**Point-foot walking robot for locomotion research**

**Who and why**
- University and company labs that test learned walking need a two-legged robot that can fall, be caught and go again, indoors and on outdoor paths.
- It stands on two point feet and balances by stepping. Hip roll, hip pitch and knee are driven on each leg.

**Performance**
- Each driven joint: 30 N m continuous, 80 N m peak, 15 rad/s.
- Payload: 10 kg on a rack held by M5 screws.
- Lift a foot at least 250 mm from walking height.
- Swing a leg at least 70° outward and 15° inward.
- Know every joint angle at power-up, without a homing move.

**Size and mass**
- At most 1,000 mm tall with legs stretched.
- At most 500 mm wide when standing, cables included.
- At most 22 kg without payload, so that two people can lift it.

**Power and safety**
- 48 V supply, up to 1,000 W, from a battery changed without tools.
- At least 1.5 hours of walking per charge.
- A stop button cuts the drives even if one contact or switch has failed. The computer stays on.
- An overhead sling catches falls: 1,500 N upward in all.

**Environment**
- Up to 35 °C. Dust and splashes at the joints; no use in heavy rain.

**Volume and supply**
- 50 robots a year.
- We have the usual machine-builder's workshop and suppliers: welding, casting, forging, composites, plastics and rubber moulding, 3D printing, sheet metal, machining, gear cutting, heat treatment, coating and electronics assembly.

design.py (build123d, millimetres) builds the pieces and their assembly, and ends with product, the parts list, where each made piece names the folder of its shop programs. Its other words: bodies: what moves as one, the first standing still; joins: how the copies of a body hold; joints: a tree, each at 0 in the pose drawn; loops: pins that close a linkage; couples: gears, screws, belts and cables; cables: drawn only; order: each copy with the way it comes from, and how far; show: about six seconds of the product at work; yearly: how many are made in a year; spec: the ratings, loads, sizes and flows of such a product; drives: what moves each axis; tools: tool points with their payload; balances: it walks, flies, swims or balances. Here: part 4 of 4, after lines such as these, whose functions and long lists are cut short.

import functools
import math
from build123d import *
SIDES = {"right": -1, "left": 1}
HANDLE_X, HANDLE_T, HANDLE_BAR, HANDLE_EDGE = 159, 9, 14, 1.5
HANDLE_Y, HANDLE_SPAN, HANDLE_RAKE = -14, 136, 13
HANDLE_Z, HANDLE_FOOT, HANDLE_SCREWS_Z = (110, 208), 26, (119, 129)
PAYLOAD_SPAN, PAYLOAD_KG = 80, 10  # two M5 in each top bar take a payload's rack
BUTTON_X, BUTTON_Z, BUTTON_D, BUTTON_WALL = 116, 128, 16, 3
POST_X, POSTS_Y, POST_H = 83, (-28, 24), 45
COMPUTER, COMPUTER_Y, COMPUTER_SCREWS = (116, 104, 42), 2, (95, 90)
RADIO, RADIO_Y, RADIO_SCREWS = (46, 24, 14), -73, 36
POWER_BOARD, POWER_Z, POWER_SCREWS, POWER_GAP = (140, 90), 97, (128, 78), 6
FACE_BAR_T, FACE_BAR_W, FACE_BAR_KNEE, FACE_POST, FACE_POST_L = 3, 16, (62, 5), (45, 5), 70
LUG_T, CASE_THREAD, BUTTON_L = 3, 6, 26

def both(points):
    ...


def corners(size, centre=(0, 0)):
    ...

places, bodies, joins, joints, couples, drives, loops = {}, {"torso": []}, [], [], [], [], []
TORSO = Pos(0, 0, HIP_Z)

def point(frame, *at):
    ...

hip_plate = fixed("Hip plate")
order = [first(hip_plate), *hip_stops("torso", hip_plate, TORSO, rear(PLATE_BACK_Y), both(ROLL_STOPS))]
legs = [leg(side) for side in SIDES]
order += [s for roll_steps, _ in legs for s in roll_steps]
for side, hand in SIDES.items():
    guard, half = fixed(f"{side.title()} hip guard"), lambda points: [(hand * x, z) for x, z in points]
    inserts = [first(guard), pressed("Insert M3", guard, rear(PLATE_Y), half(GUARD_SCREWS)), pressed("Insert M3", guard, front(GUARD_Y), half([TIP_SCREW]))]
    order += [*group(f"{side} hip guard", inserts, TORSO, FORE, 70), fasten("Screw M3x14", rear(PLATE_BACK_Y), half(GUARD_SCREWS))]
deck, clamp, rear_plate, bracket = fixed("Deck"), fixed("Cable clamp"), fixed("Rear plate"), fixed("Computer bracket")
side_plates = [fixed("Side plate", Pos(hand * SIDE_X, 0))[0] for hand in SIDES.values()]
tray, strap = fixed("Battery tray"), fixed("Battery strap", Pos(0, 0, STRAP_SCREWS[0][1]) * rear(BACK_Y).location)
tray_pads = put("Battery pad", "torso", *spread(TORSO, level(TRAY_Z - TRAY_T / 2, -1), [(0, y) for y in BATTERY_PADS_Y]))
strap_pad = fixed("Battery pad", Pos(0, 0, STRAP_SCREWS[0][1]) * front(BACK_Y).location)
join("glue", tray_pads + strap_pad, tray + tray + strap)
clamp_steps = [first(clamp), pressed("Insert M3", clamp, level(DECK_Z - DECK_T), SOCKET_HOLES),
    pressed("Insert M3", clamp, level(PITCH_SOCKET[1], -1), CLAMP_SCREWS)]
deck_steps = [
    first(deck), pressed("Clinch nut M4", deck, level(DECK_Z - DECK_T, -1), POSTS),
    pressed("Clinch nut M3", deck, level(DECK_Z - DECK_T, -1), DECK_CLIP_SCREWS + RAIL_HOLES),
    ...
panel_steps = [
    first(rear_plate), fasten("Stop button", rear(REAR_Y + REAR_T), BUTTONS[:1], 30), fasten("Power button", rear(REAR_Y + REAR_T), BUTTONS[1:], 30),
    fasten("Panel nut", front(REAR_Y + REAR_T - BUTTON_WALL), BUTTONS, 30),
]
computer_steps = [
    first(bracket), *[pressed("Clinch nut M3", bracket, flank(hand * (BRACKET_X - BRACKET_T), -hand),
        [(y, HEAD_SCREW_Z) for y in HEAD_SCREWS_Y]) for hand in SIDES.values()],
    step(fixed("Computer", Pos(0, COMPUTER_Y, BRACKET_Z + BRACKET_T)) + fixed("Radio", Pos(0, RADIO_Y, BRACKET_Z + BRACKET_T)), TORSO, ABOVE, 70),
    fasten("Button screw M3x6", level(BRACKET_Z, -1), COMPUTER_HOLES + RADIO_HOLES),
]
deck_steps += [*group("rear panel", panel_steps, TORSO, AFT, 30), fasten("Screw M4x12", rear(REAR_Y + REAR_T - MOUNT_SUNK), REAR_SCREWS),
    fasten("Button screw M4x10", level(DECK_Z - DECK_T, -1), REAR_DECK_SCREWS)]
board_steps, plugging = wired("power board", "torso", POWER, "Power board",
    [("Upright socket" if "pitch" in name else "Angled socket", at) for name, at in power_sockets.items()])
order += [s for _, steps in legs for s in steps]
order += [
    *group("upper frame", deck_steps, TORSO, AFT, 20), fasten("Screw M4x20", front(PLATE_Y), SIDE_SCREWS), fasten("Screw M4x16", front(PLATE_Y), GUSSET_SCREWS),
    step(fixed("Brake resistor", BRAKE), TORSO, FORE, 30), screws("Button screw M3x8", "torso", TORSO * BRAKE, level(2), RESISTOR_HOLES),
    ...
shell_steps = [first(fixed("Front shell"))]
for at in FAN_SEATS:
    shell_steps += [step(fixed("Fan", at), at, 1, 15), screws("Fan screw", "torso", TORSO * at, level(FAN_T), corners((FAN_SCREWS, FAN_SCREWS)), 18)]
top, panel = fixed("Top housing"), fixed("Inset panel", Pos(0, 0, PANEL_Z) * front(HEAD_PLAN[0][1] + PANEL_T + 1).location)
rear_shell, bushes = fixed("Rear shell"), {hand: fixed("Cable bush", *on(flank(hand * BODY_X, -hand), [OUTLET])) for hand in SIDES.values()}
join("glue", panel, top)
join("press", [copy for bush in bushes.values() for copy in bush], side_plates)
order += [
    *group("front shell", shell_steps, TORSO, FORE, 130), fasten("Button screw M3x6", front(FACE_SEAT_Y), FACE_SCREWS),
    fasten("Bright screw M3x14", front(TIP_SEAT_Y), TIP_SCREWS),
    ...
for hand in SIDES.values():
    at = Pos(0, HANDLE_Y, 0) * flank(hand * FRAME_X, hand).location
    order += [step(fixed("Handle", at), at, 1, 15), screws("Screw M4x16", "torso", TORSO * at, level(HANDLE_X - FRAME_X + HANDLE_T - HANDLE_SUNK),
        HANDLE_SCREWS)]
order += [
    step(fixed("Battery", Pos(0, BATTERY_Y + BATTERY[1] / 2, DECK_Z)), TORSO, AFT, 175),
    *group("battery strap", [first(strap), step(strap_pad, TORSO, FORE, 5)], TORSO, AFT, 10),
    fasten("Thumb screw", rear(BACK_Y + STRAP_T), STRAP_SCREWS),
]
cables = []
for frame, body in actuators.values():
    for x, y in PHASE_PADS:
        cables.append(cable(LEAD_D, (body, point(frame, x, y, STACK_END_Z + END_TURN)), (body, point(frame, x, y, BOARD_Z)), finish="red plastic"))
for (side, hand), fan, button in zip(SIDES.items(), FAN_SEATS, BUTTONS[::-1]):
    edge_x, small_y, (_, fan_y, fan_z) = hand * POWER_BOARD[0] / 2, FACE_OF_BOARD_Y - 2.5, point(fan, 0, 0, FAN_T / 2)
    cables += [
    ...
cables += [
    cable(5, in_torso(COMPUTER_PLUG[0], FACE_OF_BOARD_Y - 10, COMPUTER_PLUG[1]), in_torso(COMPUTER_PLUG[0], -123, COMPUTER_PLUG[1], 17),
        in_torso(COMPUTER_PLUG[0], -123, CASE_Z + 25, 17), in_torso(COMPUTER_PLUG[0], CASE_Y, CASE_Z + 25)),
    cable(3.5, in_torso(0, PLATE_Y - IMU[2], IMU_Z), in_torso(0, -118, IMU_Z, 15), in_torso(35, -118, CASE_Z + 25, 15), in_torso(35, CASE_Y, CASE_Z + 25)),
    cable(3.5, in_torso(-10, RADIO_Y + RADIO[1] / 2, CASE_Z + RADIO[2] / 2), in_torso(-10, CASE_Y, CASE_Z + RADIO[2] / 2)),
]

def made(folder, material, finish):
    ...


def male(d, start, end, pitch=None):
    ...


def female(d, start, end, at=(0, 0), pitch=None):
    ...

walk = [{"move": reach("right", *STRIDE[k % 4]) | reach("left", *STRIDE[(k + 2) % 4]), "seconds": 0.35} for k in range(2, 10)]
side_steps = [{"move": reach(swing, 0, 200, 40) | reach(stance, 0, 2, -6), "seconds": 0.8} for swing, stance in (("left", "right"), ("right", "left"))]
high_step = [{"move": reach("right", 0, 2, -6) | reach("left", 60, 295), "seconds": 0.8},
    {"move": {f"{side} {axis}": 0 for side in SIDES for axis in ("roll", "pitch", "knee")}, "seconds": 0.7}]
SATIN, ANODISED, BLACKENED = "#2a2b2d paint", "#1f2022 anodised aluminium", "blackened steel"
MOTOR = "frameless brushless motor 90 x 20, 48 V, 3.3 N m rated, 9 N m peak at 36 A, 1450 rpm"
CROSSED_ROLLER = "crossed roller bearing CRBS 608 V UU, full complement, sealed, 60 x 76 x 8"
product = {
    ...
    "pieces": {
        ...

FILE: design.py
        "Motor housing": made("motor_housing", "aluminium 6061-T6", ANODISED),
        "End shield": made("end_shield", "aluminium 6061-T6", ANODISED),
        "Cap": made("cap", "aluminium 6061-T6", ANODISED),
        "Encoder pinion": made("encoder_pinion", "aluminium 7075-T6", "aluminium"),
        "Thermal pad": made("thermal_pad", "silicone", "grey rubber"),
        "Drive board": made("drive_board", "FR4", "green plastic"),
        "Hip bracket": made("hip_bracket", "aluminium 7075-T6", ANODISED),
        "Right thigh": made("right_thigh", "aluminium 7075-T6", ANODISED),
        "Left thigh": made("left_thigh", "aluminium 7075-T6", ANODISED),
        "Right thigh cover": made("right_thigh_cover", "aluminium 7075-T6", ANODISED),
        "Left thigh cover": made("left_thigh_cover", "aluminium 7075-T6", ANODISED),
        "Knee crank": made("knee_crank", "aluminium 7075-T6", ANODISED),
        "Crank pin": made("crank_pin", "case-hardening steel 16MnCr5", "steel"),
        "Knee rod": made("knee_rod", "aluminium 7075-T6", ANODISED),
        "Lever pin": made("lever_pin", "case-hardening steel 16MnCr5", "steel"),
        "Shin": made("shin", "aluminium 7075-T6", ANODISED),
        "Knee pin": made("knee_pin", "case-hardening steel 16MnCr5", BLACKENED),
        "Knee spacer": made("knee_spacer", "aluminium 7075-T6", ANODISED),
        "Knee washer": made("knee_washer", "aluminium 7075-T6", ANODISED),
        "Foot core": made("foot_core", "aluminium 6061-T6", ANODISED),
        "Foot ball": made("foot_ball", "rubber NR", "black rubber"),
        "Stop pin": made("stop_pin", "alloy steel 42CrMo4", BLACKENED),
        "Cable clamp": made("cable_clamp", "ASA", "black plastic"),
        "Clamp cap": made("clamp_cap", "ASA", "black plastic"),
        "Encoder wheel": made("encoder_wheel", "acetal (POM)", "white plastic"),
        "Battery rail": made("battery_rail", "aluminium 7075-T6", "aluminium"),
        "Battery pad": made("battery_pad", "foam", "black rubber"),
        "Screw M2.5x8": {"bought": "ISO4762 M2.5x8", "finish": BLACKENED},
        "Screw M3x10": {"bought": "ISO4762 M3x10", "finish": BLACKENED},
        "Screw M3x14": {"bought": "ISO4762 M3x14", "finish": BLACKENED},
        "Screw M3x16": {"bought": "ISO4762 M3x16", "finish": BLACKENED},
        "Screw M4x12": {"bought": "ISO4762 M4x12", "finish": BLACKENED},
        "Screw M4x16": {"bought": "ISO4762 M4x16", "finish": BLACKENED},
        "Screw M4x20": {"bought": "ISO4762 M4x20", "finish": BLACKENED},
        "Screw M5x20": {"bought": "ISO4762 M5x20", "finish": BLACKENED},
        "Bright screw M3x14": {"bought": "ISO4762 M3x14", "finish": "stainless steel"},
        "Button screw M3x6": {"bought": "ISO7380 M3x6 with nylon locking patch", "finish": BLACKENED},
        "Button screw M3x8": {"bought": "ISO7380 M3x8", "finish": BLACKENED},
        "Button screw M3x10": {"bought": "ISO7380 M3x10", "finish": BLACKENED},
        "Button screw M3x16": {"bought": "ISO7380 M3x16", "finish": BLACKENED},
        "Button screw M4x8": {"bought": "ISO7380 M4x8 with nylon locking patch", "finish": BLACKENED},
        "Button screw M4x10": {"bought": "ISO7380 M4x10 with nylon locking patch", "finish": BLACKENED},
        "Sunk screw M3x10": {"bought": "ISO10642 M3x10", "finish": BLACKENED},
        "Sunk screw M5x16": {"bought": "ISO10642 M5x16", "finish": BLACKENED},
        "Fan screw": {"bought": "TAPPING 2.9x16"},
        "Thumb screw": {"bought": "knurled thumb screw DIN 653 M4x14 with nylon locking patch", "material": "stainless steel", "grams": 6,
            "threads": [male(4, 0, -14)]},
        "Dowel 4x10": {"bought": "ISO2338 4x10"},
        "Dowel 5x10": {"bought": "ISO2338 5x10"},
        "Dowel 6x18": {"bought": "hardened dowel pin ISO 8734 6x18", "material": "steel", "grams": 4},
        "Stop sleeve": {"bought": "polyurethane bush 6 x 12 x 9, 90 Shore A", "material": "TPU", "finish": "black rubber", "grams": 0.9},

        "Knee bumper": {"bought": "polyurethane bush 8 x 16 x 32, 90 Shore A", "material": "TPU", "finish": "black rubber", "grams": 6},
        "Rod washer": {"bought": "ISO7089 M10"},
        "E-clip": {"bought": "DIN6799 8"},
        "Key": {"bought": "parallel key DIN 6885 A 4x4x8", "material": "steel", "grams": 1},
        "Insert M3": {"bought": "INSERT M3x6"},
        "Clinch nut M3": {"bought": "CLINCH M3"},
        "Clinch nut M4": {"bought": "CLINCH M4"},
        "Post M3x6": {"bought": "hexagon standoff M3x6, male and female", "material": "brass", "finish": "brass", "grams": 1.3,
            "threads": [male(3, 0, -6), female(3, POWER_GAP, 1)]},
        "Post M4x45": {"bought": "hexagon standoff M4x45, male and female", "material": "aluminium", "grams": 5,
            "threads": [male(4, 0, -6), female(4, POST_H, POST_H - 8)]},
        "Post M4x70": {"bought": "hexagon standoff M4x70, male and female", "material": "aluminium", "grams": 8,
            "threads": [male(4, 0, -8), female(4, FACE_POST_L, FACE_POST_L - 8)]},
        "P-clip": {"bought": "P-clip 6.4 x 6 for an M3 screw", "material": "PA6", "finish": "black plastic", "grams": 0.4},
        "Clip spacer": {"bought": "spacer sleeve 3.2 x 6 x 4", "material": "aluminium", "finish": ANODISED, "grams": 0.2},
        "Output bearing outer ring": {"bought": CROSSED_ROLLER, "material": "steel", "grams": 53},
        "Output bearing inner ring": {"bought": CROSSED_ROLLER, "material": "steel", "grams": 47},
        "Rotor bearing outer ring": {"bought": "BEARING 6801"},
        "Rotor bearing inner ring": {"bought": "BEARING 6801"},
        "Knee needle cup": {"bought": "needle bearing HN1210, full complement, 12 x 16 x 10", "material": "steel", "grams": 5.3},
        "Thrust washer": {"bought": "polymer thrust washer 20 x 36 x 1.5", "material": "acetal (POM)", "finish": "black plastic", "grams": 1.5},
        "Knee seal": {"bought": "ORING 16x1.8"},
        "Wheel bearing outer ring": {"bought": "BEARING 683"},
        "Wheel bearing inner ring": {"bought": "BEARING 683"},
        "Wave washer": {"bought": "wave spring washer for a bearing of 21, free height 1.6, 25 N at 1", "material": "spring steel", "grams": 0.2},
        "Planet needle cup": {"bought": "needle bearing HK0810, 8 x 12 x 10", "material": "steel", "grams": 3},
        "Rod needle cup": {"bought": "needle bearing HN1010, full complement, 10 x 14 x 10", "material": "steel", "grams": 4.6},
        "Motor stator": {"bought": MOTOR, "material": "steel", "finish": "copper", "grams": 410},
        "Motor rotor": {"bought": MOTOR, "material": "steel", "grams": 130},
        "Rotor magnet": {"bought": "encoder magnet, diametric, 6 x 2.5", "material": "steel", "grams": 0.5},
        "Output magnet": {"bought": "encoder magnet, diametric, 4 x 2", "material": "steel", "grams": 0.2},
        "O-ring": {"bought": "ORING 80x1"},
        "Cable bush": {"bought": "slit oval rubber grommet for a 17 x 9 slot and a cable of 7, 14 long", "material": "rubber", "finish": "black rubber",
            "grams": 1.6},
        "Lead bush": {"bought": "silicone grommet 2.6 x 5 x 6.5", "material": "silicone", "finish": "black rubber", "grams": 0.1},
        "Battery": {"bought": "lithium-ion battery pack 13S 48 V 5 Ah 240 Wh 1000 W, with protection board and thermistor, charged off the robot on its dock",
            "material": "ABS", "finish": "black plastic", "grams": 1450},
        "Angled socket": {"bought": "keyed board socket XT30 2+2, angled, 60 V 15 A, 30 A peak", "material": "PA6", "finish": "black plastic", "grams": 2.5},
        "Upright socket": {"bought": "keyed board socket XT30 2+2, upright, 60 V 15 A, 30 A peak", "material": "PA6", "finish": "black plastic", "grams": 2.5},
        "Drive plug": {"bought": "keyed cable plug XT30 2+2, 60 V 15 A, 30 A peak", "material": "PA6", "finish": "black plastic", "grams": 2},
        "Battery socket": {"bought": "blind-mate battery connector with floating contacts, 60 V 40 A", "material": "PA6", "finish": "black plastic", "grams": 14},
        "Brake resistor": {"bought": "aluminium-housed resistor 2.2 ohm, 50 W, 1250 J in 5 s", "material": "aluminium", "finish": "brass", "grams": 32},
        "Computer": {"bought": "compact computer with its fan, 12 V 35 W, USB, Ethernet, two CAN ports and a digital input", "material": "aluminium",
            "finish": "dark grey paint", "grams": 520, "threads": [female(3, 0, CASE_THREAD, p) for p in corners(COMPUTER_SCREWS)]},
        "Radio": {"bought": "radio receiver 2.4 GHz 5 V 0.5 W with antenna", "material": "ABS", "finish": "black plastic", "grams": 28,
            "threads": [female(3, 0, CASE_THREAD, p) for p in both([(RADIO_SCREWS / 2, 0)])]},
        "Inertial sensor": {"bought": "inertial sensor unit 5 V 0.3 W, USB", "material": "aluminium", "finish": "red paint", "grams": 20},
        "Fan": {"bought": "fan 40 x 40 x 10, 12 V 1 W", "material": "PBT-GF30", "finish": "black plastic", "grams": 14},
        "Stop button": {"bought": "emergency stop switch 16 mm, latching, two break contacts, 60 V 3 A", "material": "PC", "finish": "red plastic", "grams": 18,
            "threads": [male(BUTTON_D, 0, -12, 1)]},
        "Power button": {"bought": "latching push switch 16 mm, 60 V 3 A", "material": "stainless steel", "grams": 14, "threads": [male(BUTTON_D, 0, -12, 1)]},
        "Panel nut": {"bought": "panel nut M16x1", "material": "brass", "finish": "chrome", "grams": 3, "threads": [female(BUTTON_D, 0, 3, pitch=1)]},
    },
    "bodies": bodies,
    "joins": joins,
    "joints": joints,
    "loops": loops,
    "couples": couples,
    "drives": drives,
    "balances": True,
    # A payload's rack is bolted to the four M5 in the handles, which pass it to hip plate and side plates; each handle takes half
    "tools": [{"on": f"Handle-{k}", "at": point(TORSO, hand * (HANDLE_X + HANDLE_T / 2), HANDLE_Y, HANDLE_Z[1]), "payload_kg": PAYLOAD_KG / 2}
        for k, hand in enumerate(SIDES.values(), 1)],
    "cables": cables,
    "order": order,
    "show": walk + side_steps + high_step,
    "spec": {
        "grams": 18600,
        "volts": 48,
        "watts": 1000,  # the most that the pack gives; walking takes about 120
        "loads": [
            *[{"joint": drive["joint"], "newton_metres": drive["peak"]} for drive in drives],
            *[{"on": f"Handle-{k}", "newtons": 750, "way": [0, 0, 1]} for k in (1, 2)],  # a fall that the tether's sling catches
        ],
    },
}
